Subject: Small indoor camera quadcopter, 100 a year

Hello,

We run indoor flying courses for schools and clubs, and supply pilots with the craft they learned on. Please design us a palm-sized brushless quadcopter of the "whoop" class, flown through goggles, with guarded propellers and 75 mm between motors across the diagonal. We would take 100 a year.

It flies in dry sports halls, but its case may stand in a van at 55 °C, without the battery packs. Beginners hit walls at walking pace, about 1.5 m/s, and the blades must then touch nothing. We change broken guards and motors beside the course with hand tools and no soldering.

It must hover for 4 minutes and lift twice its own weight. Ready to fly it may weigh 60 g, and it must fit a case pocket of 115 x 115 x 65 mm. Pilots cruise 20 to 30 degrees nose down, and the camera should then look level. Picture and control must reach across a 50 m hall. Our goggles are analogue, 5.8 GHz, where 25 mW is the legal limit; our radios use 2.4 GHz.

We already own single-cell 3.8 V lithium packs: 450 mAh, 60 x 18 x 6.8 mm, 12 g, with an XT30 plug on short leads. They are changed by hand between flights. Our spares follow the class standards: 08xx motors with three M1.4 screws on a 6.6 mm circle and a 1 mm shaft, and flight boards with M2 mounting on a 25.5 mm square. Settings are loaded over USB Micro-B.

We aim at 150 euros for parts, labour and the first year's tooling, without the pack. As we understand it, you have a small mill and lathe, a laser cutter, filament and resin printers and an electronics bench, and buy circuit boards, moulding, sheet metal and standard parts outside.

Kind regards

## Design

**Thirty grams a rotor, and fewer grams of craft**

At the 60 g limit, twice the weight is 120 g of thrust, or 30 g from each of four rotors. With 75 mm across the diagonal the motors stand 53 mm apart, so two neighbouring propellers and their guards must share 53 mm. I take a three-blade propeller of 40 mm.

Ideal power for 30 g through that disc is 2.9 W. I estimate that this propeller needs 1.7 mN m at 38,000 rpm, which is 6.8 W at the shaft. An 0802 outrunner of 19,000 rpm/V gives 0.5 mN m per ampere, so its peak of 3.7 A, less 0.3 A of idling, makes the 1.7 mN m. The motor does this directly, and gearing would only add pieces. Two bronze bushes carry the 1 mm shaft, and a collar under the base takes the thrust.

I estimate hovering at 4 A for a craft of 43 g. Four fifths of 450 mAh then last 0.36 / 4 h, or 5.4 minutes. Current rises with mass to the power 1.5, so 4 minutes are gone at about 52 g. Hover time is therefore the real mass limit, not the 60 g.

**Keeping the blades off the wall**

A ring of 46 mm inside leaves 3.0 mm round the propeller, or 2.8 mm after the guard's play; the guard's legs come nearer, to 2.5 mm. At 1.5 m/s a 51 g craft carries 0.057 J. To stop within 2.8 mm takes about 20 N on average, a deceleration of some 400 m/s². A ring gives like a spring, so the peak is about twice that, 41 N and 800 m/s². These are my crash loads.

The blade tips run 24.1 to 25.1 mm above the floor, and a ring from 23.0 to 26.4 mm covers them. A full duct would shield the whole blade. But four rings of 2 x 3.4 mm, left open towards the centre, already weigh about 4 g in plastic, and doubling their height would add as much again, which the hover time can't afford.

Frame and rings could be one piece. The rings would then hang 10.8 mm above the printer's bed and need support, and one cracked ring would cost a strip-down of four motors. So I make a flat motor frame and a separate guard, which stands on it with four legs between the rotors. Keys and outer toes locate the legs, and a 2.5 mm cable tie holds each. A tie costs cents, needs no thread in plastic and is cut off beside the course.

The frame is 4.2 mm high with struts 1 mm wide, four to a motor. If one outer strut carried a rotor's 0.29 N alone over 26.3 mm, its stress would be 7.7 N mm / 2.94 mm³ = 2.6 MPa. PETG bears some 9 MPa even in fatigue, so thrust is harmless.

**One stack on four screws**

One flight board carries the processor, gyro, picture overlay, supplies and four 5 A speed controllers, against 3.7 A at most per motor. Separate controllers would mean four more boards to wire. The board is 28.5 mm square, on the standard 25.5 mm pattern, but turned 45 degrees. Its holes then lie 18.0 mm out on the centre lines, in the frame's nodes that also carry the guard, so four M2 x 16 screws hold frame, board and camera mount, and two of them the battery cradle as well. Three screws are nylon and one is steel.

Each screw draws a nut into a seat in the frame and becomes a fixed stud. The board floats on rubber grommets 6.6 mm high, squeezed by 0.8 mm, because the rotors shake it at up to 633 Hz (38,000 / 60). The stack keeps 0.6 mm from the guard's legs.

On top sits the camera mount. A closed canopy would protect more, but a 0.8 mm shell of 27 cm² would add 2.7 g to whatever holds the camera. An open collar clamps the camera by its 10 mm lens, tilted up 25 degrees, in the middle of the cruising range. Behind it the 25 mW transmitter lies on a sponge pad, and its dipole leans back 30 degrees, clear above the rings. The 2.4 GHz receiver is taped behind the camera.

**A cell that is pulled at every few minutes**

The cell lies flat under the frame, fore and aft, in a cradle whose posts are also the feet. They keep it 2 mm off the floor. End stops and posts locate it with 0.3 mm of play on each side, and two rubber bands hook round the posts by hand. I estimate that they press with 6 N; if the 800 m/s² came from above or below, a 12.2 g cell would pull with 9.8 N, so stronger bands must be found before release.

The XT30 plug takes about 15 N to push or pull. On a loose socket that force would reach the board's solder pads. So the socket is clipped into the cradle against a shoulder, and its leads are tied to a web just behind it. At full throttle the pack gives 15.6 A, slightly over the plug's 15 A rating but well under its 30 A peak.

A short after a crash could set the pack alight among pupils, and firmware can't break it. So a 20 A chip fuse, 3.2 mm long, stands on end between the board's plus pad and the red lead. Full throttle loads it to 78% of its rating. In a wall bump the 40 mm of free lead, about 0.3 g, pull on it with 0.3 g x 800 m/s² = 0.24 N. That bends its solder with 2 MPa, against some 30 MPa of strength.

**Four prints**

A simple mould costs a few thousand euros. Spread over 100 craft, that is tens of euros for each piece, against an aim of 150 for everything. So frame, guard, mount and cradle are filament prints. PLA softens near 55 °C, so I take PETG. Each piece gets one flat face for the bed: the frame's underside, the guard's top, the mount's base and the cradle's roof. The frame's struts are two beads wide, and the guard's rings arch into the legs so that nothing needs support.

**Wires and the order of things**

Motors go into their cups first, with three screws each from below. The cradle, studs and nuts follow. The board comes down over the studs with its fuse and two battery leads already soldered, but without their socket, which would not pass between frame and cradle. Each motor's three wires are woven over one crossing strut and under the next, which holds them below the blades, and plug in under the board's edge.

Then come the camera mount, camera, receiver, guard and transmitter. The battery socket is soldered on, and settings are loaded through the empty battery bay, where the USB socket points down. The propellers are pressed on with a pin under each shaft, as the struts would not take that force. Last, before the cell, the socket is clipped in and its leads are tied, and two rubber pads are stuck under the cradle's roof.

To change a guard, take the cell out, cut its four ties and the antenna's, stand the transmitter on end and lift the guard over it. To change a motor, pull its plug, unweave its leads and undo three screws. The new one needs a propeller pressed on over the pin.

**Against the brief**

- Motor diagonal 75 mm: met.
- Case pocket: met, at 103 x 103 x 55 mm.
- Mass: met by estimate, at 43 g. That allows 12 g for the prints, which are so thin that they may come out nearly solid at 18 g, and 31 g for all else, which may reach 33 g. The craft could then weigh about 51 g. To be weighed.
- Twice its weight: to be tested. 120 g is 2.8 times 43 g, or 2.4 times 51 g.
- Hover of 4 minutes: to be tested. I expect 5.4 minutes at 43 g but only about 4.2 at 51 g.
- Blades clear in a wall bump: to be tested. The gap is 2.8 mm at the rings and 2.5 mm at the legs, and I haven't shown that the rings take the 41 N peak within it. Their bending must be worked out, and their 2 mm wall thickened if need be.
- Camera angle: met, at 25 degrees.
- 50 m reach, of picture and control: to be tested.
- Legal limit of 25 mW: open. It counts radiated power in Europe, and a dipole's gain of 1.64 can make 41 mW of the module's 25 mW. The module must be turned down to 15 mW, and the reach tested so.
- Van at 55 °C: PETG stays below its softening point, near 75 °C; creep under the ties is to be tested.
- Pack, plug, motor, board and USB standards: met. The pack is changed without tools. It has 0.3 mm of play on each side, and used packs swell, so the bay must be tried with yours.
- Guard and motor changed without soldering: met, if spare motors come with the 1.25 mm plug on their leads. A new board does need its fuse and two leads soldered, and a blown fuse is also replaced by soldering.
- 150 euros: not costed. Parts, hours and tooling must be priced before release. Printing without moulds, one board, cable ties and standard bought parts keep the cost down.

Some weak spots stay open. The pack has no cut-out and the motors no fuses of their own, since either would drop the craft; the firmware watches voltage and current, and the plug is the only hard disconnect by hand. The fuse at the board can't break a short ahead of it, in the leads or the pack. A fuse in each pack's plus lead would guard the leads; I must ask you whether your packs may have one. Nor do I know what this pack gives into a short, and a fuse blows fast only at several times its rating. Before any craft is handed over, the fuse must therefore be tested with this pack: it has to carry the 15.6 A of full throttle and blow on a short. USB can be reached only with the cell out. The cradle's rear tongue bears the plug's 15 N with an estimated 23 MPa and 0.8 mm of give, still to be tested.

design.py (build123d, millimetres) builds the pieces and their assembly, and ends with product, the parts list, where each made piece names the folder of its shop programs. Its other words: bodies: what moves as one, the first standing still; joins: how the copies of a body hold; joints: a tree, each at 0 in the pose drawn; cables: drawn only; order: each copy with the way it comes from, and how far; show: about six seconds of the product at work; in_place: wound, tied or threaded where it sits; yearly: how many are made in a year; spec: the ratings, loads, sizes and flows of such a product; drives: what moves each axis; balances: it walks, flies, swims or balances. Part 1 of 2:

FILE: design.py
"""Arc Angel 75 mm brushless microquad. The nose points to -Y, the craft's left is +X."""

import functools
import math

from build123d import *


# Layout
motor_offset = 26.5  # each motor from both centre planes
board_pitch = 25.5  # whoop standard: 25.5 square, turned 45 degrees
stack_radius = board_pitch / math.sqrt(2)
node_radius = 24.5  # guard legs from the centre
LOW = (Align.CENTER, Align.CENTER, Align.MIN)
HIGH = (Align.CENTER, Align.CENTER, Align.MAX)

# Battery: 1S 450 mAh stick, its two bands and its plug
battery_length, battery_width, battery_height, battery_edge = 60, 18, 6.8, 1.5
battery_y, battery_z = -2, 2
band_cord = 1.5
plug_width, plug_height, plug_pitch, plug_key = 5.2, 10.2, 5, 1.3  # XT30, on edge, without its contacts
socket_length, plug_nose, plug_grip = 11, 5, 6
contact_grip = 0.03

# Battery cradle: the cell lies under its roof, between four posts and two stops. The posts are the craft's feet
cradle_roof, cradle_pad, cradle_play = 2.9, 1, 0.3
grip_thickness, grip_length = 0.5, 9  # a pad under each stack screw's head grips the cell and keeps it off the head
cradle_rail, cradle_bar = 1.8, 2
tongue_width, tongue_gap = 8.2, 5.4
foot_y, foot_width = 11, 5
foot_root, foot_neck, foot_flare, neck_z = 3, 2, 2.4, 4.6  # a band is hooked round the neck, above the flare
stop_thickness, stop_depth, rear_stop_width = 2.4, 4.5, socket_length
clip_width, clip_wall, clip_barb = socket_length, 1, 0.4
shoulder = 1.2  # it stands this far beyond the socket's end, and laps it by as much
tail_width, tail_blend = socket_length + 2 * shoulder, 4  # the rear tongue bears the push and pull of the battery plug
lead_tie_x, lead_web, lead_web_end = 10, 2, 12.5  # a tie binds the socket's leads to a web, just past their solder cups
foot_x = battery_width / 2 + cradle_play
clip_y = battery_y + battery_length / 2 + cradle_play + stop_thickness

# Cable ties: 2.5 mm standard
tie_width, tie_thickness = 2.5, 1
tie_head, tie_head_height, tie_passage = 4.6, 3.9, 1.4  # its passage, from the head's far end
tie_bar = 2.2  # the bars that a guard tie goes round
tie_slot, tie_groove, tie_room = 1.3, 1.4, 0.15

# Motor frame
frame_z = battery_z + battery_height + grip_thickness + cradle_roof
frame_height = 4.2
rib, rib_blend = 1, 0.35
cup_radius, cup_floor, cup_chamfer = 6, 2.4, 0.4  # radius to the middle of the wall
diamond = 21.5  # corner of the centre square, where the outer struts start
cross_root = 14.3  # where the line of a crossing strut meets a centre plane
node_width, node_end = 6.6, node_radius + tie_bar / 2 + tie_slot
brace = [(26.3, 3.2), (24.2, 6.2)]
rail_x = 5.2  # two rails tie the centre square
ledge = 0.8  # the floor of a cup runs out beyond its crossing struts
key_width, key_height = 3.6, 1.6  # locates a guard leg
stack_hole, nut_sink, nut_play = 2.3, 0.4, 0.2  # for M2
motor_circle, motor_hole, motor_relief = 6.6, 1.6, 3  # 08xx motor standard: 3 x M1.4 on a 6.6 circle

# Guard
guard_z = frame_z + frame_height
guard_height = 10
ring_radius, ring_wall, ring_height = 23, 2, 3.4
bridge_radius, bridge_wall = 19.3, 1.9
leg_radius, leg_end = 3.9, 29.6
channel_width = 4
toe_width, toe_corner, toe_wall, toe_play = 7, 1.8, 1, 0.2  # the toe reaches down outside the frame's node, and hoods the tie's head
toe_end = node_radius + tie_bar / 2 + tie_head_height + tie_room + toe_wall
bar_sink, bar_height = 0.6, 2.4
arch = [(4.4, 0), (9, 4.5), (16, guard_height - ring_height)]  # distance from a leg, height
guard_chamfer = 0.3
stack_room = 0.6  # between the legs and the floating stack

# Flight board and its grommets
board_side, board_thickness = 28.5, 1
ear_radius, ear_slot = 2.4, 2.2
grommet_diameter, grommet_neck, grommet_height = 4.5, 3, 6.6  # M2 flight-board grommet
grommet_foot, grommet_squeeze = 3.2, 0.4  # its height under the board; the nuts squeeze each end by this, 12% in all
stack_screw_length = 16
nut_flats, nut_height = 4, 1.6  # ISO 4032 M2
grommet_z = guard_z - nut_sink + nut_height - grommet_squeeze
board_z = grommet_z + grommet_foot
battery_pads = [(11.3, -6.4), (12.6, -9.1)]  # plus, minus
fuse_size = (1.6, 1.2, 3.2)  # chip fuse 1206, on end between the plus pad and its lead
motor_socket_x, motor_pin_y, motor_pin_pitch = 1.8, 10.6, 1.25  # under each edge, its mouth outward
motor_socket_size, motor_mouth = (5.5, 3.5, 5.5), 4.45  # PicoBlade 53048: width, height, depth, and its mouth from its pins
module_sockets = {"transmitter": (-2.3, 7.6), "camera": (6.5, -1.1), "receiver": (6.5, -5.1)}  # on top, clear of the camera mount
module_socket_size, module_pin_pitch = (4.6, 2, 1.8), 0.8  # JST SUR, top entry
module_ways = {"transmitter": 4, "camera": 3, "receiver": 3}  # an empty fourth way keeps the transmitter's plug to its own, switched supply
transmitter_socket_size = (module_socket_size[0] + module_pin_pitch, *module_socket_size[1:])
socket_wall, small_plug_grip = 0.45, 1
usb_place, usb_size = (3.05, 3.05), (2.5, 7.5, 4.9)  # upright USB Micro-B under the board, on the craft's centre line
usb_plug, usb_plug_gap, usb_room = (8.5, 10.6), 1.3, 0.4  # the largest plug body of the standard, its distance from the mouth, and the room round it

# Camera mount
mount_z = grommet_z + grommet_height - grommet_squeeze
base_thickness, base_edge, strip_width = 1.2, 2.4, 5.6
camera_tilt = 25
lens_y, lens_z = -11.8, mount_z + 13.5  # middle of the lens's face
lens_diameter = 10
collar_radius, collar_lead, collar_length = 6.8, 1.8, 8.6  # ahead of the lens's face, and behind it to the camera's shoulder
jaw_gap, jaw_width, jaw_top = 9.4, 12.6, 4.7
lens_head, lens_neck = 2.8, 4.4  # where they end, behind the lens's face
lip_length, camera_room, seat_play = 5.4, 0.2, 0.2  # the camera drops in behind the jaws' lips and slides forward under them
jaw_slot, jaw_root = 0.8, 4  # a slot parts each jaw from the wall down to here, so that the tie can draw it shut
camera_stop = 0.5  # the lens's head rides over a rib, which then stands this deep in its neck
wall_lean, wall_thickness = 15, 1.8
wall_edge = [(6.3, 0), (7.2, 5.5), (8.9, 10.4), (10.4, 12.8), (11.6, 13.6)]  # half width, depth under its top
collar_tie_at = 4  # behind the lens's face
nut_room, notch_width, notch_depth = 2.9, 1.6, 3.3
pillar = [(1.1, 17.6, 4.3, 10), (2, 17.2, 3.6, 8.2), (3.4, 17, 3.1, 6.6), (6, 17, 3, 5.4), (9.6, 16.9, 3, 5.2)]  # height, nose ahead of the centre, half widths at nose and wall
post_width, post_front, post_rear = 5, 6.5, 15.1
fork_width, fork_front, fork_rear = 10, 15.3, 17.4  # it cups the tip of the transmitter's tab
spine_width = 5

# Camera, receiver, transmitter, antenna
camera_width, camera_height, camera_depth = 11, 9, 11.6
tape_thickness = 1
module_board = 0.8
transmitter_z, tab_width = mount_z + 7, 7.6
pad_thickness, pad_squeeze = 2, 0.5  # silicone sponge keeps the warm board off the post, and the tie tight
coax_diameter, coax_start = 1.8, 11.3  # RG178
capacitor_places = [(-2.8 + 1.6 * (k % 4), 4.4 + 1.7 * (k // 4)) for k in range(12)] + [(6 + 1.4 * k, 11.6) for k in range(4)]
antenna_tie_y, antenna_tie_z = 12.8, mount_z + 3.2
antenna_root, antenna_lean = (0, 15.6, transmitter_z + module_board), 30

# Wires: 20, 28 and 32 AWG
battery_wire, motor_wire, signal_wire, aerial_wire = 1.8, 0.7, 0.55, 0.9
socket_z, lead_span = frame_z - cradle_pad - plug_height / 2, plug_pitch + battery_wire  # the battery socket's middle, and the height over its two leads
weave = [  # a motor's middle wire (aside, from the centre, over the frame's underside), and the step to the next wire. All four motors alike
    ((0, 31.4, 4.3), (0.8, 0, 0)),
    ((-1.2, 29.2, 4.8), (0.7, -0.4, 0.1)),
    ((-3.2, 26.9, 4.7), (0.6, -0.5, 0)),
    ((-5.6, 24.6, 2.7), (0.6, -0.5, 0.1)),
    ((-5, 22.5, -0.5), (0.3, -0.8, 0.2)),
    ((-1.7, 21.2, -1), (0.3, -0.8, -0.1)),
    ((0.9, 20.9, 1.8), (0.8, -0.2, -0.1)),
    ((1.7, 19.5, 4.9), (0.9, 0, 0)),
]
cell_loop_radius = 6.5

# Motor: 0802 outrunner; heights from its seat
motor_z = frame_z + cup_floor
shaft_diameter, shaft_top = 1, 12.5
flange_height, tube_diameter, tube_bore, tube_top = 1.6, 3, 2, 5.6
bush_length = 1.5
stator_diameter, stator_height, stator_z, stator_teeth = 8, 2, 3.6, 9
air_gap, magnet_thickness, magnet_height, magnet_count = 0.15, 0.6, 3, 12
bell_diameter, bell_z, cap_z, bell_top = 10.2, 2.1, 6.4, 7.1
motor_screw, motor_screw_length = 1.4, 4

# Propeller: 40 mm, three blades; heights from the hub's underside
propeller_z = motor_z + 7.4
hub_height, hub_diameter, stem_diameter, stem_height = 8.4, 5.9, 4.4, 5.2
hub_play, hub_press, hub_rib = 0.04, 0.04, 0.3  # on the 1 mm shaft: the bore is clear of it, and three ribs are crushed
blade = [  # radius, leading edge (ahead, height), trailing edge (ahead, height), thickness
    (1.2, (1.5, 7.7), (-1.4, 4.8), 0.8),
    (4, (3.4, 7.6), (-4, 3), 0.7),
    (7, (4.1, 6.5), (-4.4, 1.9), 0.6),
    (11, (4.1, 5.1), (-3.7, 1.7), 0.55),
    (15, (3.4, 4.1), (-2.8, 1.8), 0.5),
    (19.2, (2.3, 3.3), (-2, 2), 0.4),
    (19.9, (1.7, 3.1), (-1.5, 2.1), 0.35),
]
rotors = {  # side of x, side of y, hand (1: anticlockwise from above), angle of a blade
    "front right": (-1, -1, 1, 308),
    "front left": (1, -1, -1, 223),
    "rear left": (1, 1, 1, 295),
    "rear right": (-1, 1, -1, 330),
}

sin, cos = (lambda a: math.sin(math.radians(a))), (lambda a: math.cos(math.radians(a)))
# X across, Y up, Z along the line of sight
lens_plane = Plane((0, lens_y, lens_z), x_dir=(1, 0, 0), z_dir=(0, -cos(camera_tilt), sin(camera_tilt)))
collar_plane = Plane((0, lens_y, lens_z - mount_z), x_dir=lens_plane.x_dir, z_dir=lens_plane.z_dir)
board_place = Location((0, 0, board_z), (0, 0, 45))


def cup_tangent(start, side):
    """Where a strut from start meets the wall of the cup at +X +Y; side 1 passes it on the left."""
    run = Vector(motor_offset, motor_offset) - Vector(start)
    swing = math.degrees(math.asin(cup_radius / run.length))
    return Vector(start) + run.rotate(Axis.Z, side * swing) * cos(swing)


def sharp_corners(face):
    """The corners of a face's openings that are sharper than 100 degrees."""
    corners = []
    for opening in face.inner_wires():
        for corner in opening.vertices():
            a, b = (edge % 0 if (edge @ 0 - Vector(corner)).length < 0.001 else -(edge % 1) for edge in opening.edges() if edge.distance_to(corner) < 0.001)
            if a.get_angle(b) < 100:
                corners.append(corner)
    return corners


def make_motor_frame():
    outer_end, cross_end = cup_tangent((diamond, 0), -1), cup_tangent((cross_root, 0), 1)
    slope = (cross_end.X - cross_root) / cross_end.Y
    crossing = cross_root / (1 - slope)
    foot = (diamond - cross_root) / (1 + slope)
    swap = lambda p: (Vector(p).Y, Vector(p).X)
    with BuildSketch() as arm:
        for start, end in (((diamond, 0), outer_end), ((diamond - foot, foot), cross_end), brace):
            for a, b in ((start, end), (swap(start), swap(end))):
                run = Vector(b) - Vector(a)
                with Locations((Vector(a) + Vector(b)) / 2):
                    SlotCenterToCenter(run.length, rib, rotation=math.degrees(math.atan2(run.Y, run.X)))
        gusset = [(diamond, 0), *brace]
        Polygon(*gusset, align=None)
        Polygon(*map(swap, gusset[::-1]), align=None)
        with Locations((diamond / 2, diamond / 2)):
            Rectangle(diamond * math.sqrt(2), rib, rotation=-45)
        with Locations((stack_radius, 0)):
            Circle(node_width / 2)
            Rectangle(node_end - stack_radius, node_width, align=(Align.MIN, Align.CENTER))
    with BuildSketch() as cup_wall:
        with Locations((motor_offset, motor_offset)):
            Circle(cup_radius + rib / 2)
            Circle(cup_radius - rib / 2, mode=Mode.SUBTRACT)
        Polygon((crossing, crossing), swap(cross_end), (motor_offset, motor_offset), tuple(cross_end)[:2], align=None, mode=Mode.SUBTRACT)
    with BuildSketch() as floor:
        with Locations((motor_offset, motor_offset)):
            Circle(cup_radius)
        Polygon((crossing, crossing), swap(cross_end), (motor_offset, motor_offset), tuple(cross_end)[:2], align=None)
        for end in (cross_end, Vector(swap(cross_end))):
            run = end - Vector(crossing, crossing)
            with Locations(end):
                Rectangle(run.length - rib / 2, rib + 2 * ledge, rotation=math.degrees(math.atan2(run.Y, run.X)), align=(Align.MAX, Align.CENTER))
    with BuildPart() as frame:
        # Struts, centre square, nodes, cup walls and rails
        with BuildSketch() as ribs:
            with PolarLocations(0, 4):
                add(arm.sketch)
                add(cup_wall.sketch)
            with GridLocations(2 * rail_x, 0, 2, 1):
                Rectangle(rib, 2 * (diamond - rail_x))
            fillet(sharp_corners(ribs.face()), rib_blend)
        extrude(amount=frame_height)
        with BuildSketch():
            with PolarLocations(0, 4):
                add(floor.sketch)
        extrude(amount=cup_floor)
        # Keys for the guard's legs
        with BuildSketch(Plane.XY.offset(frame_height)):
            with PolarLocations(node_radius, 4):
                Rectangle(tie_bar, key_width)
        extrude(amount=key_height)
        chamfer(frame.edges().group_by(Axis.Z)[-1], 0.4)
        # Stack screws, each with a seat for the nut that makes a stud of it
        with PolarLocations(stack_radius, 4):
            Cylinder(stack_hole / 2, frame_height, align=LOW, mode=Mode.SUBTRACT)
        with BuildSketch(Plane.XY.offset(frame_height)):
            with PolarLocations(stack_radius, 4):
                RegularPolygon((nut_flats + nut_play) / 2, 6, major_radius=False, rotation=30)
        extrude(amount=-nut_sink, mode=Mode.SUBTRACT)
        # A guard tie comes down through a slot and runs out along a groove to its head, which lies against the node's end
        with BuildPart(mode=Mode.PRIVATE) as tie_way:
            with BuildSketch(Plane.XZ):
                bar = tie_bar / 2
                Polygon((-bar - tie_slot, 0), (bar, 0), (bar, tie_groove), (0.6 - bar, tie_groove), (-bar, tie_groove + 0.6), (-bar, frame_height), (-bar - tie_slot, frame_height), align=None)
            extrude(amount=tie_width / 2 + 0.25, both=True)
            with Locations((bar, 0, 0)):
                Box(tie_head_height, tie_head + 2 * tie_room, frame_height, align=(Align.MIN, Align.CENTER, Align.MIN))
        with PolarLocations(node_radius, 4):
            add(tie_way.part, mode=Mode.SUBTRACT)
        # The rails arch over the body of a USB plug
        with BuildSketch():
            with Locations(Rot(0, 0, 45) * Pos(*usb_place)):
                Rectangle(*(side + 2 * usb_room for side in usb_plug))
        extrude(amount=board_z - usb_size[2] - usb_plug_gap + usb_room - frame_z, mode=Mode.SUBTRACT)
        # Motor seats; the wall is chamfered away from the bell
        with PolarLocations(motor_offset * math.sqrt(2), 4, 45):
            with Locations((0, 0, frame_height)):
                Cone(cup_radius - rib / 2 - 0.1, cup_radius - rib / 2 + cup_chamfer, cup_chamfer + 0.1, align=HIGH, mode=Mode.SUBTRACT)
            Cylinder(motor_relief / 2, cup_floor, align=LOW, mode=Mode.SUBTRACT)
            with PolarLocations(motor_circle / 2, 3):
                Cylinder(motor_hole / 2, cup_floor, align=LOW, mode=Mode.SUBTRACT)
    return frame.part


def make_battery_cradle():
    """Its feet stand on z = 0, and the front and rear stack screws draw its roof against the frame"""
    front, rear = (battery_y + way * (battery_length / 2 + cradle_play) for way in (-1, 1))
    half_length, cell_top, clip_top = foot_y + foot_width / 2, frame_z - cradle_roof, frame_z - cradle_pad
    with BuildPart() as cradle:
        # Roof: a ring round the USB plug's way, and a tongue fore and aft
        with BuildSketch(Plane.XY.offset(frame_z)) as roof:
            Rectangle(2 * (foot_x + cradle_rail), 2 * half_length)
            with Locations((0, battery_y)):
                Rectangle(tongue_width, rear - front + 2 * stop_thickness)
            Rectangle(tail_width, clip_y, align=(Align.CENTER, Align.MIN))
            fillet([roof.vertices().sort_by_distance((side * tail_width / 2, half_length, 0))[0] for side in (-1, 1)], tail_blend)
            RectangleRounded(2 * foot_x, 2 * (half_length - cradle_bar), 1, mode=Mode.SUBTRACT)
        extrude(amount=-cradle_roof)
        # Posts, with a neck for the band and a flared foot
        with BuildPart(mode=Mode.PRIVATE) as posts:
            with BuildSketch(Plane.XZ):
                neck, toe = foot_x + foot_neck, foot_x + foot_neck + foot_flare
                Polygon((foot_x, frame_z), (foot_x, 1), (foot_x + 0.6, 0), (toe - 1.2, 0), (toe, 1.2), (toe, neck_z - foot_flare), (neck, neck_z), (neck, neck_z + band_cord), (foot_x + foot_root, cell_top), (foot_x + foot_root, frame_z), align=None)
                mirror(about=Plane.YZ)
            extrude(amount=foot_width / 2, both=True)
        with GridLocations(0, 2 * foot_y, 1, 2):
            add(posts.part)
        # Stops for the cell's ends; the rear one is also a wall of the socket's clip
        with Locations((0, front - stop_thickness / 2, cell_top)):
            Box(tongue_width, stop_thickness, stop_depth, align=HIGH)
        with Locations((0, rear + stop_thickness / 2, 0)):
            Box(rear_stop_width, stop_thickness, frame_z, align=LOW)
        chamfer(cradle.edges().filter_by(Axis.X).filter_by(lambda e: min(abs(e.center().Y - y) for y in (front, rear)) < 0.01 and e.center().Z < cell_top - 1), 0.6)
        # Clip for the battery socket: a sprung wall with a barb, and a shoulder that the plug is pushed against
        with BuildSketch(Plane.YZ):
            wall, catch = clip_y + plug_width, clip_top - plug_height + plug_key
            Polygon((clip_y, frame_z), (clip_y, clip_top), (wall, clip_top), (wall, catch), (wall - clip_barb, catch - clip_barb), (wall - clip_barb, catch - 2 * clip_barb), (wall + 0.2, 0), (wall + clip_wall, 0), (wall + clip_wall, frame_z), align=None)
        extrude(amount=clip_width / 2, both=True)
        with Locations((socket_length / 2, rear, 0)):
            Box(shoulder, stop_thickness + shoulder, frame_z, align=(Align.MIN, Align.MIN, Align.MIN))
        # The shoulder runs on as a web, with a tunnel for the tie that holds the socket by its leads when the plug is pulled
        with Locations((socket_length / 2, clip_y + shoulder, frame_z)):
            Box(lead_web_end - socket_length / 2, lead_web, frame_z - socket_z + lead_span / 2, align=(Align.MIN, Align.MAX, Align.MAX))
        with Locations((lead_tie_x, clip_y + shoulder, socket_z + lead_span / 2)):
            Box(tie_width + 0.5, lead_web, tie_slot, align=(Align.CENTER, Align.MAX, Align.MIN), mode=Mode.SUBTRACT)
        # The screws' heads lie sunk, clear of the cell; the guard ties pass through windows
        with PolarLocations(stack_radius, 2, 90):
            Cylinder(stack_hole / 2, frame_z, align=LOW, mode=Mode.SUBTRACT)
        with PolarLocations((half_length + node_radius) / 2, 2, 90):
            Box(node_radius - half_length, tongue_gap, clip_top, align=LOW, mode=Mode.SUBTRACT)
        window, window_end = node_radius - tie_bar / 2 - tie_slot, toe_end - toe_wall
        with PolarLocations((window + window_end) / 2, 2, 90):
            Box(window_end - window, tongue_gap, frame_z, align=LOW, mode=Mode.SUBTRACT)
    return cradle.part


def make_guard():
    outer = ring_radius + ring_wall
    bridge_centre = Vector(motor_offset + math.sqrt((outer + bridge_radius) ** 2 - motor_offset**2), 0)
    motor = Vector(motor_offset, motor_offset)
    touch = motor + (bridge_centre - motor).normalized() * outer
    with BuildSketch() as window:
        Polygon((leg_end, -motor_offset), (bridge_centre.X, 0), (leg_end, motor_offset), align=None)
        with Locations((motor_offset, motor_offset), (motor_offset, -motor_offset)):
            Circle(outer, mode=Mode.SUBTRACT)
        with Locations(bridge_centre):
            Circle(bridge_radius + bridge_wall, mode=Mode.SUBTRACT)
        fillet(window.vertices(), 0.5)
    with BuildSketch() as plan:
        with BuildLine():
            for turn in range(0, 360, 90):
                at = lambda x, y: Vector(x, y).rotate(Axis.Z, turn)
                ThreePointArc(at(touch.X, -touch.Y), at(bridge_centre.X - bridge_radius, 0), at(touch.X, touch.Y))
                ThreePointArc(at(touch.X, touch.Y), at(*[motor_offset + outer * cos(45)] * 2), at(touch.Y, touch.X))
        make_face()
        with GridLocations(2 * motor_offset, 2 * motor_offset, 2, 2):
            Circle(ring_radius, mode=Mode.SUBTRACT)
        Rectangle(2 * node_radius, 2 * node_radius, mode=Mode.SUBTRACT)
        with PolarLocations(node_radius, 4):
            Circle(leg_radius)
        fillet(plan.vertices().filter_by(lambda v: math.hypot(v.X, v.Y) < leg_end), 2)
        Circle(stack_radius + base_edge + stack_room, mode=Mode.SUBTRACT)
        with PolarLocations(0, 4):
            add(window.sketch, mode=Mode.SUBTRACT)
    with BuildPart() as trumpet:
        with BuildSketch(Plane.XZ):
            with BuildLine():
                ThreePointArc(*arch)
                Polyline(arch[-1], (0, arch[-1][1]), (0, 0), arch[0])
            make_face()
        revolve(axis=Axis.Z)
    with BuildPart() as envelope:
        with Locations((0, 0, guard_height)):
            Box(5 * motor_offset, 5 * motor_offset, ring_height, align=HIGH)
        with PolarLocations(node_radius, 4, 180):
            add(trumpet.part)
    with BuildPart() as guard:
        extrude(plan.sketch, amount=guard_height)
        chamfer(guard.edges().group_by(Axis.Z)[-1], guard_chamfer)
        # The rings arch down into the legs
        add(envelope.part, mode=Mode.INTERSECT)
        # Toes. The tie's head is drawn up into one from below; its tail leaves level, and is cut at the toe's face
        with BuildPart(mode=Mode.PRIVATE) as toe:
            with BuildSketch(Plane.XY.offset(-frame_height)) as sole:
                with Locations((node_end + toe_play, 0)):
                    Rectangle(toe_end - node_end - toe_play, toe_width, align=(Align.MIN, Align.CENTER))
                fillet(sole.vertices().group_by(Axis.X)[-1], toe_corner)
            extrude(amount=frame_height + 3)
            fillet(toe.edges().group_by(Axis.Z)[0].sort_by(Axis.X)[1:], 0.6)
            split(bisect_by=Plane((toe_end, 0, 0.6), z_dir=(-1, 0, -1)))
            with Locations((toe_end - toe_wall, 0, 0)):
                Box(tie_head_height, tie_head + 2 * tie_room, frame_height, align=(Align.MAX, Align.CENTER, Align.MAX), mode=Mode.SUBTRACT)
            with Locations((toe_end, 0, -frame_height)):
                Box(3 * toe_wall, tie_width + 0.5, tie_groove + tie_room, align=LOW, mode=Mode.SUBTRACT)
        with PolarLocations(0, 4):
            add(toe.part)
        # A channel through each leg takes the tie and the frame's key
        with BuildSketch(mode=Mode.PRIVATE) as channel:
            Rectangle(tie_bar + 2 * tie_slot, channel_width)
            fillet(channel.vertices().group_by(Axis.X)[0], 1.4)
            fillet(channel.vertices().group_by(Axis.X)[-1], 0.7)
        with BuildSketch():
            with PolarLocations(node_radius, 4):
                add(channel.sketch)
        extrude(amount=guard_height, mode=Mode.SUBTRACT)
        with BuildPart(mode=Mode.PRIVATE) as bar:
            Box(tie_bar, channel_width + 1, bar_height, align=HIGH)
            chamfer(bar.edges().filter_by(Axis.Y).group_by(Axis.Z)[-1], 0.65)
        with Locations((0, 0, guard_height - bar_sink)), PolarLocations(node_radius, 4):
            add(bar.part)
    return guard.part


def transmitter_outline():
    """The transmitter's board, with the tab that the antenna is soldered to."""
    tab = tab_width / 2
    with BuildSketch() as outline:
        Polygon((-tab, 3), (13, 3), (13, 12.6), (5.4, 12.6), (5.4, coax_start), (tab, coax_start), (tab, 14.4), (3, 16.8), (-3, 16.8), (-tab, 14.4), align=None)
    return outline.sketch


def make_camera_mount():
    # The wall's back face; Z points forward
    wall_plane = Plane(collar_plane.from_local_coords((0, jaw_top, -collar_length)), x_dir=(1, 0, 0), z_dir=(0, -cos(wall_lean), sin(wall_lean)))
    with BuildSketch() as base:
        outer, inner = stack_radius + base_edge * math.sqrt(2), stack_radius + (base_edge - strip_width) * math.sqrt(2)
        end = (outer - inner) / 2
        Polygon((0, -outer), (outer, 0), (outer - end, end), (inner - 4.7, -4.7), (4.7 - inner, -4.7), (end - outer, end), (-outer, 0), align=None)
        fillet(base.vertices().filter_by(lambda v: abs(v.X) + abs(v.Y) > outer - 0.1), base_edge)
        with Locations((0, (stack_radius + base_edge - 8) / 2)):
            SlotOverall(stack_radius + base_edge + 8, spine_width, rotation=90)
    with BuildPart() as mount:
        extrude(base.sketch, amount=base_thickness)
        # Leaning wall
        with BuildSketch(wall_plane):
            with BuildLine():
                Spline(*[(half, -depth) for half, depth in wall_edge])
                mirror(about=Plane.YZ)
                for half, depth in (wall_edge[0], wall_edge[-1]):
                    Line((-half, -depth), (half, -depth))
            make_face()
        extrude(amount=wall_thickness)
        # Collar with two jaws
        with BuildPart(mode=Mode.PRIVATE) as collar:
            with BuildSketch(collar_plane.offset(collar_lead)):
                Circle(collar_radius)
                with Locations((0, jaw_top / 2)):
                    Rectangle(jaw_width, jaw_top)
                split(bisect_by=Plane.XZ.offset(-jaw_top), keep=Keep.TOP)
            extrude(amount=-collar_lead - collar_length - wall_thickness)
            fillet(collar.faces().sort_by(Axis(collar_plane.origin, collar_plane.z_dir))[-1].edges().filter_by(lambda e: e.geom_type == GeomType.CIRCLE or e.length < jaw_top), 1)
            split(bisect_by=wall_plane.offset(wall_thickness / 2))
        add(collar.part)
        # Pillar under the collar, flaring into the base
        for z, nose, narrow, wide in pillar:
            back = wall_plane.origin.Y + ((z - wall_plane.origin.Z) * sin(wall_lean) - wall_thickness + 0.5) / cos(wall_lean)
            flank = [(wide, back), (narrow + 1.2, (back - nose) / 2), (narrow - 0.2, 1.3 - nose)]
            with BuildSketch(Plane.XY.offset(z)):
                with BuildLine():
                    Spline(*flank, (0, -nose), *[(-x, y) for x, y in flank[::-1]])
                    Line((-wide, back), (wide, back))
                make_face()
        loft()
        # Seat for the lens, open above; behind the lips the gap passes the whole lens
        with BuildSketch(collar_plane.offset(collar_lead + 2)):
            Circle((lens_diameter + seat_play) / 2)
            with Locations((0, jaw_top)):
                Rectangle(jaw_gap, 2 * jaw_top)
        extrude(amount=-collar_lead - 2 - collar_length, mode=Mode.SUBTRACT)
        with BuildSketch(collar_plane.offset(-lip_length)):
            half = lens_diameter / 2
            Polygon((camera_room - half, 0.2), (half - camera_room, 0.2), (half + camera_room, 1), (half + camera_room, jaw_top + 1), (-half - camera_room, jaw_top + 1), (-half - camera_room, 1), align=None)
        extrude(amount=lip_length - collar_length, mode=Mode.SUBTRACT)
        with Locations(collar_plane.offset(-collar_length)), Locations((0, -lens_diameter / 2 - camera_room)):
            Box(camera_width + 3 * camera_room, 2 * lens_diameter, camera_depth - collar_length, align=(Align.CENTER, Align.MIN, Align.MAX), mode=Mode.SUBTRACT)
        with Locations(collar_plane.offset(-lip_length)), Locations((0, -jaw_root)):
            Box(3 * collar_radius, 2 * collar_radius, jaw_slot, align=(Align.CENTER, Align.MIN, Align.MAX), mode=Mode.SUBTRACT)
        # The camera's rear stop: a rib across the seat, ramped behind
        with BuildSketch(Plane(collar_plane.origin, x_dir=collar_plane.y_dir, z_dir=collar_plane.x_dir)):
            crest, root = camera_stop - lens_diameter / 2, -lens_diameter / 2 - seat_play
            Polygon((root, -lens_head), (root, -lens_neck), (crest, 0.8 - lens_neck), (crest, -lens_head - 0.4), align=None)
        extrude(amount=lens_diameter / 4, both=True)
        # Tunnel for the camera's tie
        with BuildSketch(collar_plane.offset(-collar_tie_at)):
            Circle(collar_radius + tie_thickness + 0.4)
            Circle(collar_radius, mode=Mode.SUBTRACT)
            split(bisect_by=Plane.XZ, keep=Keep.TOP)
        extrude(amount=tie_width / 2 + 0.25, both=True, mode=Mode.SUBTRACT)
        # Post for the transmitter, with a tunnel for its tie, and a fork for its tab that lets a nut driver through
        post_top = transmitter_z - mount_z - pad_thickness + pad_squeeze
        with Locations((0, (post_front + post_rear) / 2, 0)):
            Box(post_width, post_rear - post_front, post_top, align=LOW)
        with Locations((0, antenna_tie_y, antenna_tie_z - mount_z)):
            Box(post_width, tie_width + 0.5, tie_slot, align=HIGH, mode=Mode.SUBTRACT)
        with BuildPart(mode=Mode.PRIVATE) as fork:
            with BuildSketch():
                with Locations((0, fork_rear)):
                    Trapezoid(fork_width, (fork_width - spine_width) / 2, 40, align=(Align.CENTER, Align.MIN))
            extrude(amount=base_thickness)
            with Locations((0, (fork_front + fork_rear) / 2, 0)):
                Box(fork_width, fork_rear - fork_front, transmitter_z - mount_z + module_board, align=LOW)
            with BuildSketch(Plane.XY.offset(post_top)):
                add(transmitter_outline())
                offset(amount=camera_room, kind=Kind.INTERSECTION)
            extrude(amount=2 * pad_thickness, mode=Mode.SUBTRACT)
            with Locations((0, stack_radius, base_thickness)):
                Box(2 * nut_room, 2 * nut_room, transmitter_z - mount_z, align=LOW, mode=Mode.SUBTRACT)
        add(fork.part)
        # Stack screws, with room for a nut driver up the pillar
        with PolarLocations(stack_radius, 4):
            Cylinder(stack_hole / 2, base_thickness, align=LOW, mode=Mode.SUBTRACT)
        with Locations((0, -stack_radius, base_thickness)):
            Cylinder(nut_room, lens_z - mount_z, align=LOW, mode=Mode.SUBTRACT)
        with BuildSketch(Plane.XY.offset(base_thickness + nut_height)):
            with Locations((0, -stack_radius)):
                SlotOverall(2 * notch_depth, notch_width, rotation=90)
        extrude(amount=lens_z - mount_z, mode=Mode.SUBTRACT)
    return mount.part


def board_outline():
    """The flight board's shape: a square with four slotted ears."""
    with BuildSketch() as outline:
        Rectangle(board_side, board_side)
        with GridLocations(board_pitch, board_pitch, 2, 2):
            Circle(ear_radius)
        fillet(outline.vertices(), 1)
        with GridLocations(board_pitch, board_pitch, 2, 2):
            Circle(grommet_neck / 2, mode=Mode.SUBTRACT)
        with PolarLocations(stack_radius + ear_radius, 4, 45):
            Rectangle(2 * ear_radius, ear_slot, mode=Mode.SUBTRACT)
    return outline.sketch


def make_flight_board():
    with BuildPart() as board:
        extrude(board_outline(), amount=board_thickness)
    return board.part


def make_battery_fuse():
    """It hangs on end from z = 0."""
    with BuildPart() as fuse:
        Box(*fuse_size, align=HIGH)
    return fuse.part


def make_grommet():
    with BuildPart() as grommet:
        Cylinder(grommet_diameter / 2, grommet_height, align=LOW)
        fillet(grommet.edges().filter_by(GeomType.CIRCLE), 0.5)
        with BuildSketch(Plane.XY.offset(grommet_foot)):
            Circle(grommet_diameter)
            Circle(grommet_neck / 2, mode=Mode.SUBTRACT)
        extrude(amount=board_thickness, mode=Mode.SUBTRACT)
        Hole(1, 2 * grommet_height)
    return grommet.part


def pan_screw(diameter, length, head, head_height):
    """A cross-recessed pan head screw; the head bears on z = 0."""
    with BuildPart() as screw:
        Cylinder(head / 2, head_height, align=LOW)
        fillet(screw.edges().group_by(Axis.Z)[-1], head_height / 2)
        Cylinder(diameter / 2, length, align=HIGH)
        chamfer(screw.edges().group_by(Axis.Z)[0], diameter / 10)
        with Locations((0, 0, head_height)), PolarLocations(0, 2, 0, 180):
            Box(head / 2, head / 9, head_height * 0.6, align=HIGH, mode=Mode.SUBTRACT)
    return screw.part


def make_stack_screw():
    return pan_screw(2, stack_screw_length, 4, 1.6)


def make_motor_screw():
    return pan_screw(motor_screw, motor_screw_length, 2.5, 0.6)


def make_stack_nut():
    with BuildPart() as nut:
        with BuildSketch():
            RegularPolygon(nut_flats / 2, 6, major_radius=False)
        extrude(amount=nut_height)
        with BuildPart(mode=Mode.INTERSECT) as crown:
            Cylinder(nut_flats / 2 + 0.35, nut_height, align=LOW)
            chamfer(crown.edges().filter_by(GeomType.CIRCLE), 0.3)
        Hole(1, 2 * nut_height)
    return nut.part


def make_motor_base():
    with BuildPart() as base:
        with BuildSketch():
            Circle(2.6)
            with PolarLocations(motor_circle / 4, 3):
                SlotCenterToCenter(motor_circle / 2, 2.8)
            with Locations((-4, 0)):
                RectangleRounded(5, 2.8, 0.5)  # tongue under the leads
        extrude(amount=flange_height)
        Cylinder(tube_diameter / 2 + 0.3, stator_z, align=LOW)
        Cylinder(tube_diameter / 2, tube_top, align=LOW)
        Hole(tube_bore / 2, 2 * tube_top)
        with PolarLocations(motor_circle / 2, 3):
            Hole(motor_screw / 2, 2 * flange_height)
    return base.part


def make_motor_bush():
    with BuildPart() as bush:
        Cylinder(tube_bore / 2, bush_length, align=LOW)
        Hole(shaft_diameter / 2 + 0.015, 2 * bush_length)
    return bush.part


def make_motor_stator():
    with BuildPart() as stator:
        with BuildSketch():
            Circle(stator_diameter / 2)
            Circle(stator_diameter / 2 - 0.4, mode=Mode.SUBTRACT)
            with PolarLocations(stator_diameter / 2, stator_teeth, 180 / stator_teeth):
                Rectangle(1.5, 0.6, mode=Mode.SUBTRACT)
            with PolarLocations(2.7, stator_teeth):
                Rectangle(2.2, 0.7)
            Circle(2)
            Circle(tube_diameter / 2, mode=Mode.SUBTRACT)
        extrude(amount=stator_height)
    return stator.part


def make_motor_winding():
    with BuildPart() as winding:
        with BuildPart(mode=Mode.PRIVATE) as coil:
            for radius, width in ((2.05, 1.3), (3.4, 2)):
                with BuildSketch(Plane.YZ.offset(radius)):
                    RectangleRounded(width, stator_height + 1.3, 0.5)
            loft()
            Box(stator_diameter, 0.7, stator_height, mode=Mode.SUBTRACT)
        with PolarLocations(0, stator_teeth):
            add(coil.part)
        # The crossovers from coil to coil
        with BuildSketch(Plane.XY.offset(-stator_height / 2 - 0.8)):
            Circle(2.5)
            Circle(1.9, mode=Mode.SUBTRACT)
        extrude(amount=0.5)
    return winding.part


def make_motor_magnet():
    with BuildPart() as magnet:
        with BuildSketch(Plane.XZ):
            with Locations((stator_diameter / 2 + air_gap + magnet_thickness / 2, 0)):
                Rectangle(magnet_thickness, magnet_height)
        revolve(axis=Axis.Z, revolution_arc=360 / magnet_count - 6)
    return magnet.part


def make_motor_flux_ring():
    inside, outside = stator_diameter / 2 + air_gap + magnet_thickness, bell_diameter / 2
    with BuildPart() as ring:
        with BuildSketch(Plane.XZ):
            Polygon((inside, bell_z), (outside + 0.2, bell_z), (outside + 0.2, bell_z + 0.5), (outside, bell_z + 0.8), (outside, cap_z), (inside, cap_z), align=None)
        revolve(axis=Axis.Z)
    return ring.part


def make_motor_cap():
    with BuildPart() as cap:
        with Locations((0, 0, cap_z)):
            Cylinder(bell_diameter / 2, bell_top - cap_z, align=LOW)
            chamfer(cap.edges().group_by(Axis.Z)[-1], 0.5)
        with Locations((0, 0, tube_top + 0.05)):
            Cylinder(1.2, propeller_z - motor_z - tube_top - 0.05, align=LOW)
        Hole(shaft_diameter / 2, 2 * bell_top)
        with PolarLocations(3.2, 5):
            Hole(1, 2 * bell_top)
    return cap.part


def make_motor_shaft():
    with BuildPart() as shaft:
        with Locations((0, 0, -1)):
            Cylinder(shaft_diameter / 2, shaft_top + 1, align=LOW)
        chamfer(shaft.edges().filter_by(GeomType.CIRCLE), 0.1)
    return shaft.part


def make_motor_collar():
    with BuildPart() as collar:
        Cylinder(1.1, 0.6, align=HIGH)
        Hole(shaft_diameter / 2, 1)
    return collar.part


@functools.cache
def make_propeller_ccw():
    with BuildPart() as one_blade:
        for radius, lead, trail, thickness in blade:
            lead, trail = Vector(lead), Vector(trail)
            chord = lead - trail
            up = Vector(-chord.Y, chord.X).normalized()
            crest = lead - chord * 0.4 + up * chord.length * 0.05
            with BuildSketch(Plane.YZ.offset(radius)):
                with BuildLine():
                    Spline(trail + up * 0.1, crest + up * thickness / 2, lead + up * 0.12)
                    Spline(trail - up * 0.1, crest - up * thickness / 2, lead - up * 0.12)
                    Line(trail - up * 0.1, trail + up * 0.1)
                    Line(lead - up * 0.12, lead + up * 0.12)
                make_face()
        loft()
    with BuildPart() as propeller:
        with BuildSketch(Plane.XZ):
            Polygon((0, 0), (stem_diameter / 2, 0), (stem_diameter / 2, stem_height - 0.7), (hub_diameter / 2, stem_height + 0.5), (hub_diameter / 2, hub_height - 0.2), (hub_diameter / 2 - 0.2, hub_height), (0, hub_height), align=None)
        revolve(axis=Axis.Z)
        with PolarLocations(0, 3):
            add(one_blade.part)
        with Locations((0, 0, hub_height)):
            Cylinder(hub_diameter / 2 - 0.6, 2.2, align=HIGH, mode=Mode.SUBTRACT)
        with Locations((0, 0, hub_height - 2.2)):
            Cylinder(1.1, 0.7, align=LOW)
        with BuildSketch():
            Circle((shaft_diameter + hub_play) / 2)
            with PolarLocations((shaft_diameter - hub_press + hub_rib) / 2, 3):
                Circle(hub_rib / 2, mode=Mode.SUBTRACT)
        extrude(amount=shaft_top + motor_z - propeller_z + 0.5, mode=Mode.SUBTRACT)
        Cone(shaft_diameter / 2 + 0.2, shaft_diameter / 2 - 0.1, 0.3, align=LOW, mode=Mode.SUBTRACT)
    return propeller.part


def make_propeller_cw():
    with BuildPart() as propeller:
        add(make_propeller_ccw())
        mirror(about=Plane.XZ, mode=Mode.REPLACE)
    return propeller.part


def tie_lock():
    """A cable tie's head. The tail enters at z = 0 and is trimmed just inside the far face."""
    with BuildPart() as head:
        Box(tie_head, tie_head, tie_head_height, align=HIGH)
        fillet(head.edges(), 0.4)
        with Locations((0, 0, -tie_head_height)):
            Box(2.4, tie_width + 0.3, 1, align=LOW, mode=Mode.SUBTRACT)
    return head.part


def make_guard_tie():
    """From its head it runs up over the guard's bar, down under the frame's, and out through the head; z = 0 is the frame's underside."""
    top, bar = frame_height + guard_height - bar_sink - tie_bar / 2, tie_bar / 2
    tail = tie_groove - tie_thickness / 2
    with BuildPart() as tie:
        with BuildSketch(Plane.XZ) as strap:
            for half, bottom, mode in ((bar + tie_thickness, tie_groove - tie_thickness, Mode.ADD), (bar, tie_groove, Mode.SUBTRACT)):
                with Locations((0, top)):
                    Rectangle(2 * half, top - bottom, align=(Align.CENTER, Align.MAX), mode=mode)
                    Circle(half, mode=mode)
            inside, outside = strap.vertices().filter_by(lambda v: v.X < 0 and v.Y < top / 2).sort_by(Axis.X, reverse=True)
            fillet(outside, 2 * tie_thickness)
            fillet(strap.vertices().sort_by_distance(inside)[0], tie_thickness)
            with Locations((0, tail)):
                Rectangle(toe_end - node_radius, tie_thickness, align=(Align.MIN, Align.CENTER))
        with Locations(Location((bar, 0, tail - tie_passage + tie_head / 2), (0, -90, 0))):
            add(tie_lock())
        extrude(strap.sketch, amount=tie_width / 2, both=True)
    return tie.part


def make_camera_tie():
    """It bears on the collar's underside and on the two jaws."""
    jaws = (-jaw_width / 2, jaw_top), (jaw_width / 2, jaw_top)
    with BuildSketch() as inside:
        with BuildLine():
            ThreePointArc(jaws[0], (0, collar_radius), jaws[1])
            ThreePointArc(jaws[0], (0, -collar_radius), jaws[1])
        make_face()
    with BuildPart() as tie:
        with BuildSketch():
            add(inside.sketch)
            offset(amount=tie_thickness)
            add(inside.sketch, mode=Mode.SUBTRACT)
        extrude(amount=tie_width / 2, both=True)
        with Locations(Rot(0, 0, -35) * Location((collar_radius + tie_head / 2 + 0.05, 0, 0), (90, 0, 0)) * Pos(0, 0, tie_head_height / 2)):
            add(tie_lock())
    return tie.part


def make_antenna_tie():
    """It passes through the post, round the transmitter's tab and over the coax, and draws the three together."""
    top = transmitter_z + module_board - antenna_tie_z
    with BuildSketch() as inside:
        with BuildLine():
            for side in (-1, 1):
                ThreePointArc((side * post_width / 2, 0), (side * (tab_width / 2 + 0.1), top / 2), (side * tab_width / 2, top))
            ThreePointArc((-tab_width / 2, top), (0, top + coax_diameter), (tab_width / 2, top))
            Line((-post_width / 2, 0), (post_width / 2, 0))
        make_face()
    with BuildPart() as tie:
        with BuildSketch(Plane.XZ):
            add(inside.sketch)
            offset(amount=tie_thickness)
            add(inside.sketch, mode=Mode.SUBTRACT)
        extrude(amount=tie_width / 2, both=True)
        with Locations(Location((-3, 0, -0.5), (0, 90, 0))):
            add(tie_lock())
    return tie.part


def make_lead_tie():
    """It passes through the cradle's web and round both battery leads, and draws them against the web's face, y = 0"""
    with BuildSketch() as inside:
        with Locations((-lead_web, 0)):
            Rectangle(lead_web + battery_wire, lead_span, align=(Align.MIN, Align.CENTER))
        fillet(inside.vertices().group_by(Axis.X)[-1], battery_wire / 2)
    with BuildPart() as tie:
        with BuildSketch(Plane.YZ):
            add(inside.sketch)
            offset(amount=tie_thickness)
            add(inside.sketch, mode=Mode.SUBTRACT)
        extrude(amount=tie_width / 2, both=True)
        with Locations((0, battery_wire + tie_head / 2 + 0.05, tie_head_height / 2)):
            add(tie_lock())
    return tie.part


def make_camera():
    """Lens barrel, holder and sensor board; the lens's face is at z = 0."""
    back = collar_length
    with BuildPart() as camera:
        with BuildSketch(Plane.XZ):
            Polygon((0, -2), (3.1, -2), (3.1, -1.4), (2.6, -1.4), (2.6, -1), (3, -1), (3, -0.7), (4.1, -0.2), (4.1, 0), (lens_diameter / 2 - 0.3, 0), (lens_diameter / 2, -0.3), (lens_diameter / 2, -lens_head), (4, -lens_head - 0.6), (4, -lens_neck), (lens_diameter / 2, -lens_neck), (lens_diameter / 2, -back), (0, -back), align=None)
        revolve(axis=Axis.Z)
        with BuildSketch(Plane.XY.offset(-back)):
            RectangleRounded(camera_width, camera_height, 0.6)
        extrude(amount=back - camera_depth)
    return camera.part


def make_camera_glass():
    with BuildPart() as glass:
        with BuildSketch(Plane.XZ):
            with BuildLine():
                Polyline((0, -0.5), (0, -2), (3.1, -2), (3.1, -1.4), (2.6, -1.4), (2.6, -1.1))
                RadiusArc((2.6, -1.1), (0, -0.5), -6)
            make_face()
        revolve(axis=Axis.Z)
    return glass.part


def make_foam_tape():
    with BuildPart() as tape:
        Box(9, 5, tape_thickness, align=HIGH)
    return tape.part


def make_transmitter_pad():
    with BuildPart() as pad:
        Box(post_width, post_rear - post_front, pad_thickness, align=HIGH)
    return pad.part


def make_receiver():
    """Its bare face is at z = 0, its parts behind."""
    with BuildPart() as receiver:
        with BuildSketch():
            Polygon((-12.5, 0), (4.5, 0), (4.5, 7.6), (-5.5, 7.6), (-12.5, 3), align=None)
        extrude(amount=-module_board)
        with Locations((0, 0, -module_board)):
            with Locations((-3, 4)):
                Box(4, 4, 0.8, align=HIGH)
            with Locations((1.8, 3.2), (-8, 2.2)):
                Box(2.5, 2, 0.7, align=HIGH)
        with Locations(*[(-9.9 + 1.2 * k, 3.2 + 0.8 * k) for k in range(3)]):
            Cylinder(0.55, 0.1, align=LOW)
    return receiver.part


def make_transmitter():
    with BuildPart() as transmitter:
        extrude(transmitter_outline(), amount=module_board)
        with Locations((0, 0, module_board)):
            with Locations((6, 8)):
                Box(5.5, 5, 0.8, align=LOW)  # synthesiser
            with Locations((11, 6)):
                Box(2.5, 3, 0.8, align=LOW)  # controller
    return transmitter.part


def make_transmitter_crystal():
    with BuildPart() as crystal:
        Box(1.6, 2, 0.6, align=LOW)
        fillet(crystal.edges().filter_by(Axis.Z), 0.3)
    return crystal.part


def make_transmitter_capacitor():
    with BuildPart() as capacitor:
        Box(0.5, 1, 0.5, align=LOW)  # size 0402
    return capacitor.part


def make_antenna():
    with BuildPart() as antenna:
        with BuildSketch(Plane.XZ) as profile:
            Polygon((0, 3.8), (2.4, 3.8), (2.4, 13.2), (1.5, 16), (1.4, 26.5), (0, 26.5), align=None)
            fillet(profile.vertices().filter_by(lambda v: v.X > 1 and 10 < v.Y < 20), 4)
            fillet(profile.vertices().filter_by(lambda v: v.X > 1 and not 10 < v.Y < 20), 0.5)
        revolve(axis=Axis.Z)
    return antenna.part


def make_antenna_coax():
    """It lies soldered along the transmitter's tab, and bends up behind the tie."""
    lean, radius = Vector(0, sin(antenna_lean), cos(antenna_lean)), coax_diameter / 2
    start = Vector(0, coax_start - antenna_root[1], radius)
    with BuildPart() as coax:
        with BuildLine() as path:
            FilletPolyline(start, lean * radius / cos(antenna_lean), lean * 3.8, radius=3.5)
        with BuildSketch(Plane(start, z_dir=(0, 1, 0))):
            Circle(radius)
        sweep(path=path.wire())
    return coax.part


def make_battery():
    with BuildPart() as battery:
        Box(battery_width, battery_length, battery_height, align=LOW)
        fillet(battery.edges(), battery_edge)
    return battery.part


def make_battery_pad():
    with BuildPart() as pad:
        Box(tongue_width, grip_length, grip_thickness, align=LOW)
    return pad.part


def make_battery_band():
    """Two strands under the cell, and a bight round the neck of a post on each side."""
    cord = band_cord / 2
    corner, bight = (battery_width / 2 - 0.7, battery_z - cord), (foot_x + foot_neck + cord, neck_z + 0.5)
    with BuildPart() as band:
        with BuildLine() as path:
            half = [(x, way * (foot_width / 2 + cord), z) for way, (x, z) in ((-1, corner), (-1, bight), (1, bight), (1, corner))]
            FilletPolyline(*half, *[(-x, -y, z) for x, y, z in half], radius=1, close=True)
        with BuildSketch(Plane(path.wire() @ 0, z_dir=path.wire() % 0)):
            Circle(cord)
        sweep(path=path.wire())
    return band.part


def plug_outline(wall):
    """Across the battery plug's axis, X. Two bevelled corners key it against the wrong way round."""
    with BuildSketch(Plane.YZ) as outline:
        Rectangle(plug_width - 2 * wall, plug_height - 2 * wall)
        chamfer(outline.vertices().group_by(Axis.Y)[0], plug_key - 0.6 * wall)
    return outline.sketch


def make_battery_plug():
    with BuildPart() as plug:
        extrude(plug_outline(0), amount=-plug_grip)
        extrude(plug_outline(0.6 - contact_grip / 2), amount=plug_nose)
    return plug.part


def make_battery_socket():
    with BuildPart() as socket:
        extrude(plug_outline(0), amount=socket_length)
        extrude(plug_outline(0.6), amount=plug_nose, mode=Mode.SUBTRACT)
    return socket.part


def keyed_mouth(size, wall):
    """The section of a small plug in a socket of this width and height: two ribs on one face key it."""
    width, height = size[0] - 2 * wall, size[1] - 2 * wall
    with BuildSketch() as mouth:
        Rectangle(width, height)
        with Locations((0, height / 2)), GridLocations(width - 0.6, 0, 2, 1):
            Rectangle(0.6, wall * 0.8)
    return mouth.sketch


def small_socket(size):
    """Its mouth is at z = 0. Without its pins"""
    with BuildPart() as socket:
        Box(*size, align=HIGH)
        extrude(keyed_mouth(size, socket_wall), amount=-size[2] * 0.6, mode=Mode.SUBTRACT)
    return socket.part


def small_plug(size):
    with BuildPart() as plug:
        Box(size[0], size[1] - socket_wall, small_plug_grip, align=LOW)
        extrude(keyed_mouth(size, socket_wall - contact_grip / 2), amount=-size[2] * 0.6)
    return plug.part


def make_motor_socket():
    return small_socket(motor_socket_size)


def make_motor_plug():
    return small_plug(motor_socket_size)


def make_module_socket():
    return small_socket(module_socket_size)


def make_module_plug():
    return small_plug(module_socket_size)


def make_transmitter_socket():
    return small_socket(transmitter_socket_size)


def make_transmitter_plug():
    return small_plug(transmitter_socket_size)


def make_usb_socket():
    """It hangs from z = 0, its mouth downward. Mouth to USB Micro-B: 6.9 x 1.85."""
    with BuildPart() as socket:
        Box(*usb_size, align=HIGH)
        with BuildSketch(Plane.XY.offset(-usb_size[2])) as mouth:
            Rectangle(1.85, 6.9)
            chamfer(mouth.vertices().group_by(Axis.X)[-1], 0.75)
            with Locations((-0.35, 0)):
                Rectangle(0.6, 5, mode=Mode.SUBTRACT)
        extrude(amount=3.5, mode=Mode.SUBTRACT)
    return socket.part

seats = [Location((sx * motor_offset, sy * motor_offset, motor_z), (0, 0, math.degrees(math.atan2(sy, sx)))) for sx, sy, _, _ in rotors.values()]
hubs = [Location((sx * motor_offset, sy * motor_offset, propeller_z), (0, 0, angle)) for sx, sy, _, angle in rotors.values()]
stack = [Rot(0, 0, turn) * Pos(stack_radius, 0, 0) for turn in (270, 0, 90, 180)]
at_lens = lens_plane.location
# The mouths of the sockets; Z points to the plug, but at the battery's -X does. The motors' are in the order of the rotors
edges = (90, 180, 270, 0)
motor_mouths = [board_place * Rot(0, 0, turn) * Location((motor_socket_x, motor_pin_y + motor_mouth, -motor_socket_size[1] / 2), (-90, 0, 0)) for turn in edges]
module_mouths = {name: board_place * Pos(*place, board_thickness + module_socket_size[2]) for name, place in module_sockets.items()}
battery_mouth = Location((-socket_length / 2, clip_y + plug_width / 2, socket_z))

if __name__ == "__main__":
    grommet, stack_screw, stack_nut, motor_screw_, guard_tie = make_grommet(), make_stack_screw(), make_stack_nut(), make_motor_screw(), make_guard_tie()
    base, bush, stator, winding = make_motor_base(), make_motor_bush(), make_motor_stator(), make_motor_winding()
    cap, flux_ring, magnet, shaft, collar = make_motor_cap(), make_motor_flux_ring(), make_motor_magnet(), make_motor_shaft(), make_motor_collar()
    ccw, cw, capacitor = make_propeller_ccw(), make_propeller_cw(), make_transmitter_capacitor()
    stator_middle = Pos(0, 0, stator_z + stator_height / 2)
    motor_socket, motor_plug, module_socket, module_plug, band = make_motor_socket(), make_motor_plug(), make_module_socket(), make_module_plug(), make_battery_band()
    studs = [at * Location((0, 0, frame_z - under), (180, 0, 0)) for at, under in zip(stack, (cradle_pad, 0, cradle_pad, 0))]
    assembly = Compound(children=[
        Location((0, 0, frame_z)) * make_motor_frame(),  # Motor frame-1
        Location((0, 0, guard_z)) * make_guard(),  # Guard-1
        Location((0, 0, mount_z)) * make_camera_mount(),  # Camera mount-1
        Location((0, 0, 0)) * make_battery_cradle(),  # Battery cradle-1
        board_place * make_flight_board(),  # Flight board-1
        board_place * Pos(*usb_place) * make_usb_socket(),  # USB socket-1
        board_place * Pos(*battery_pads[0]) * make_battery_fuse(),  # Battery fuse-1
        *[at * motor_socket for at in motor_mouths],  # Motor socket
        *[at * motor_plug for at in motor_mouths],  # Motor plug
        *[module_mouths[name] * module_socket for name in ("camera", "receiver")],  # Module socket
        *[module_mouths[name] * module_plug for name in ("camera", "receiver")],  # Module plug
        module_mouths["transmitter"] * make_transmitter_socket(),  # Transmitter socket-1
        module_mouths["transmitter"] * make_transmitter_plug(),  # Transmitter plug-1
        *[at * Pos(0, 0, grommet_z) * grommet for at in stack],  # Grommet
        studs[0] * stack_screw,  # Steel stack screw-1
        *[at * stack_screw for at in studs[1:]],  # Nylon stack screw
        *[at * Pos(0, 0, z) * Rot(0, 0, 30) * stack_nut for z in (mount_z + base_thickness, guard_z - nut_sink) for at in stack],  # Stack nut
        *[Rot(0, 0, turn) * Pos(node_radius, 0, frame_z) * guard_tie for turn in (270, 0, 90, 180)],  # Guard tie
        *[at * base for at in seats],  # Motor base
        *[at * Pos(0, 0, z) * bush for at in seats for z in (0, tube_top - bush_length)],  # Motor bush
        *[at * Pos(0, 0, stator_z) * stator for at in seats],  # Motor stator
        *[at * stator_middle * winding for at in seats],  # Motor winding
        *[at * cap for at in seats],  # Motor cap
        *[at * flux_ring for at in seats],  # Motor flux ring
        *[at * stator_middle * pole * magnet for at in seats for pole in PolarLocations(0, magnet_count)],  # Motor magnet
        *[at * shaft for at in seats],  # Motor shaft
        *[at * Pos(0, 0, -0.05) * collar for at in seats],  # Motor collar
        *[at * hole * Location((0, 0, -cup_floor), (180, 0, 0)) * motor_screw_ for at in seats for hole in PolarLocations(motor_circle / 2, 3)],  # Motor screw
        *[at * ccw for at in hubs[0::2]],  # Propeller CCW
        *[at * cw for at in hubs[1::2]],  # Propeller CW
        at_lens * make_camera(),  # Camera-1
        at_lens * make_camera_glass(),  # Camera glass-1
        at_lens * Pos(0, 0, -collar_tie_at) * make_camera_tie(),  # Camera tie-1
        at_lens * Pos(0, -2, -camera_depth) * make_foam_tape(),  # Foam tape-1
        at_lens * Pos(0, -6.3, -camera_depth - tape_thickness) * make_receiver(),  # Receiver-1
        Location((0, (post_front + post_rear) / 2, transmitter_z)) * make_transmitter_pad(),  # Transmitter pad-1
        Location((0, 0, transmitter_z)) * make_transmitter(),  # Transmitter-1
        Location((-0.4, 10, transmitter_z + module_board)) * make_transmitter_crystal(),  # Transmitter crystal-1
        *[Location((x, y, transmitter_z + module_board)) * capacitor for x, y in capacitor_places],  # Transmitter capacitor
        Location(antenna_root, (-antenna_lean, 0, 0)) * make_antenna(),  # Antenna-1
        Location(antenna_root) * make_antenna_coax(),  # Antenna coax-1
        Location((0, antenna_tie_y, antenna_tie_z)) * make_antenna_tie(),  # Antenna tie-1
        Location((0, battery_y, battery_z)) * make_battery(),  # Battery-1
        *[Location((0, y, battery_z + battery_height)) * make_battery_pad() for y in (-stack_radius, stack_radius)],  # Battery pad
        *[Location((0, y, 0)) * band for y in (-foot_y, foot_y)],  # Battery band
        battery_mouth * make_battery_plug(),  # Battery plug-1
        battery_mouth * make_battery_socket(),  # Battery socket-1
        Location((lead_tie_x, clip_y + shoulder, socket_z)) * make_lead_tie(),  # Lead tie-1
    ])


def lead(diameter, colour, *points, end=None):
    """An insulated wire that passes smoothly through points on the frame. end: the way it enters its plug."""
    points = [Vector(p) for p in points]
    ways = [(b - a).normalized() for a, b in zip(points, points[1:])]
    ways = [ways[0], *[(a + b).normalized() for a, b in zip(ways, ways[1:])], end or ways[-1]]
    return {"d": diameter, "finish": f"{colour} rubber", "through": [["frame", [round(v, 2) for v in p], [round(v, 3) for v in way]] for p, way in zip(points, ways)]}


def ribbon(diameter, colours, mouth, pitch, *way):
    """Three wires side by side that end in the back of a plug. way: (a point of the middle wire, the step from wire to wire)."""
    way = [*way, ((mouth * Pos(0, 0, small_plug_grip)).position, mouth.x_axis.direction * pitch)]
    return [lead(diameter, colour, *[Vector(p) + Vector(step) * (k - 1) for p, step in way], end=-mouth.z_axis.direction) for k, colour in enumerate(colours)]


def motor_leads(turn, mouth, colour):
    """From the motor's tongue they are woven over one crossing strut and under the next, which holds them down, clear of the blades."""
    turned = lambda v: Vector(v).rotate(Axis.Z, 45 + turn)
    return ribbon(motor_wire, [colour] * 3, mouth, motor_pin_pitch, *[(turned(p) + Vector(0, 0, frame_z), turned(step)) for p, step in weave])


def module_leads(module, colours, start, *way):
    """The wires take the plug's first three ways. way: its heights count from the transmitter."""
    second_way = module_mouths[module] * Pos((len(colours) - module_ways[module]) * module_pin_pitch / 2, 0, 0)
    return ribbon(signal_wire, colours, second_way, module_pin_pitch, start, *[(*by_transmitter(p), step) for p, step in way])
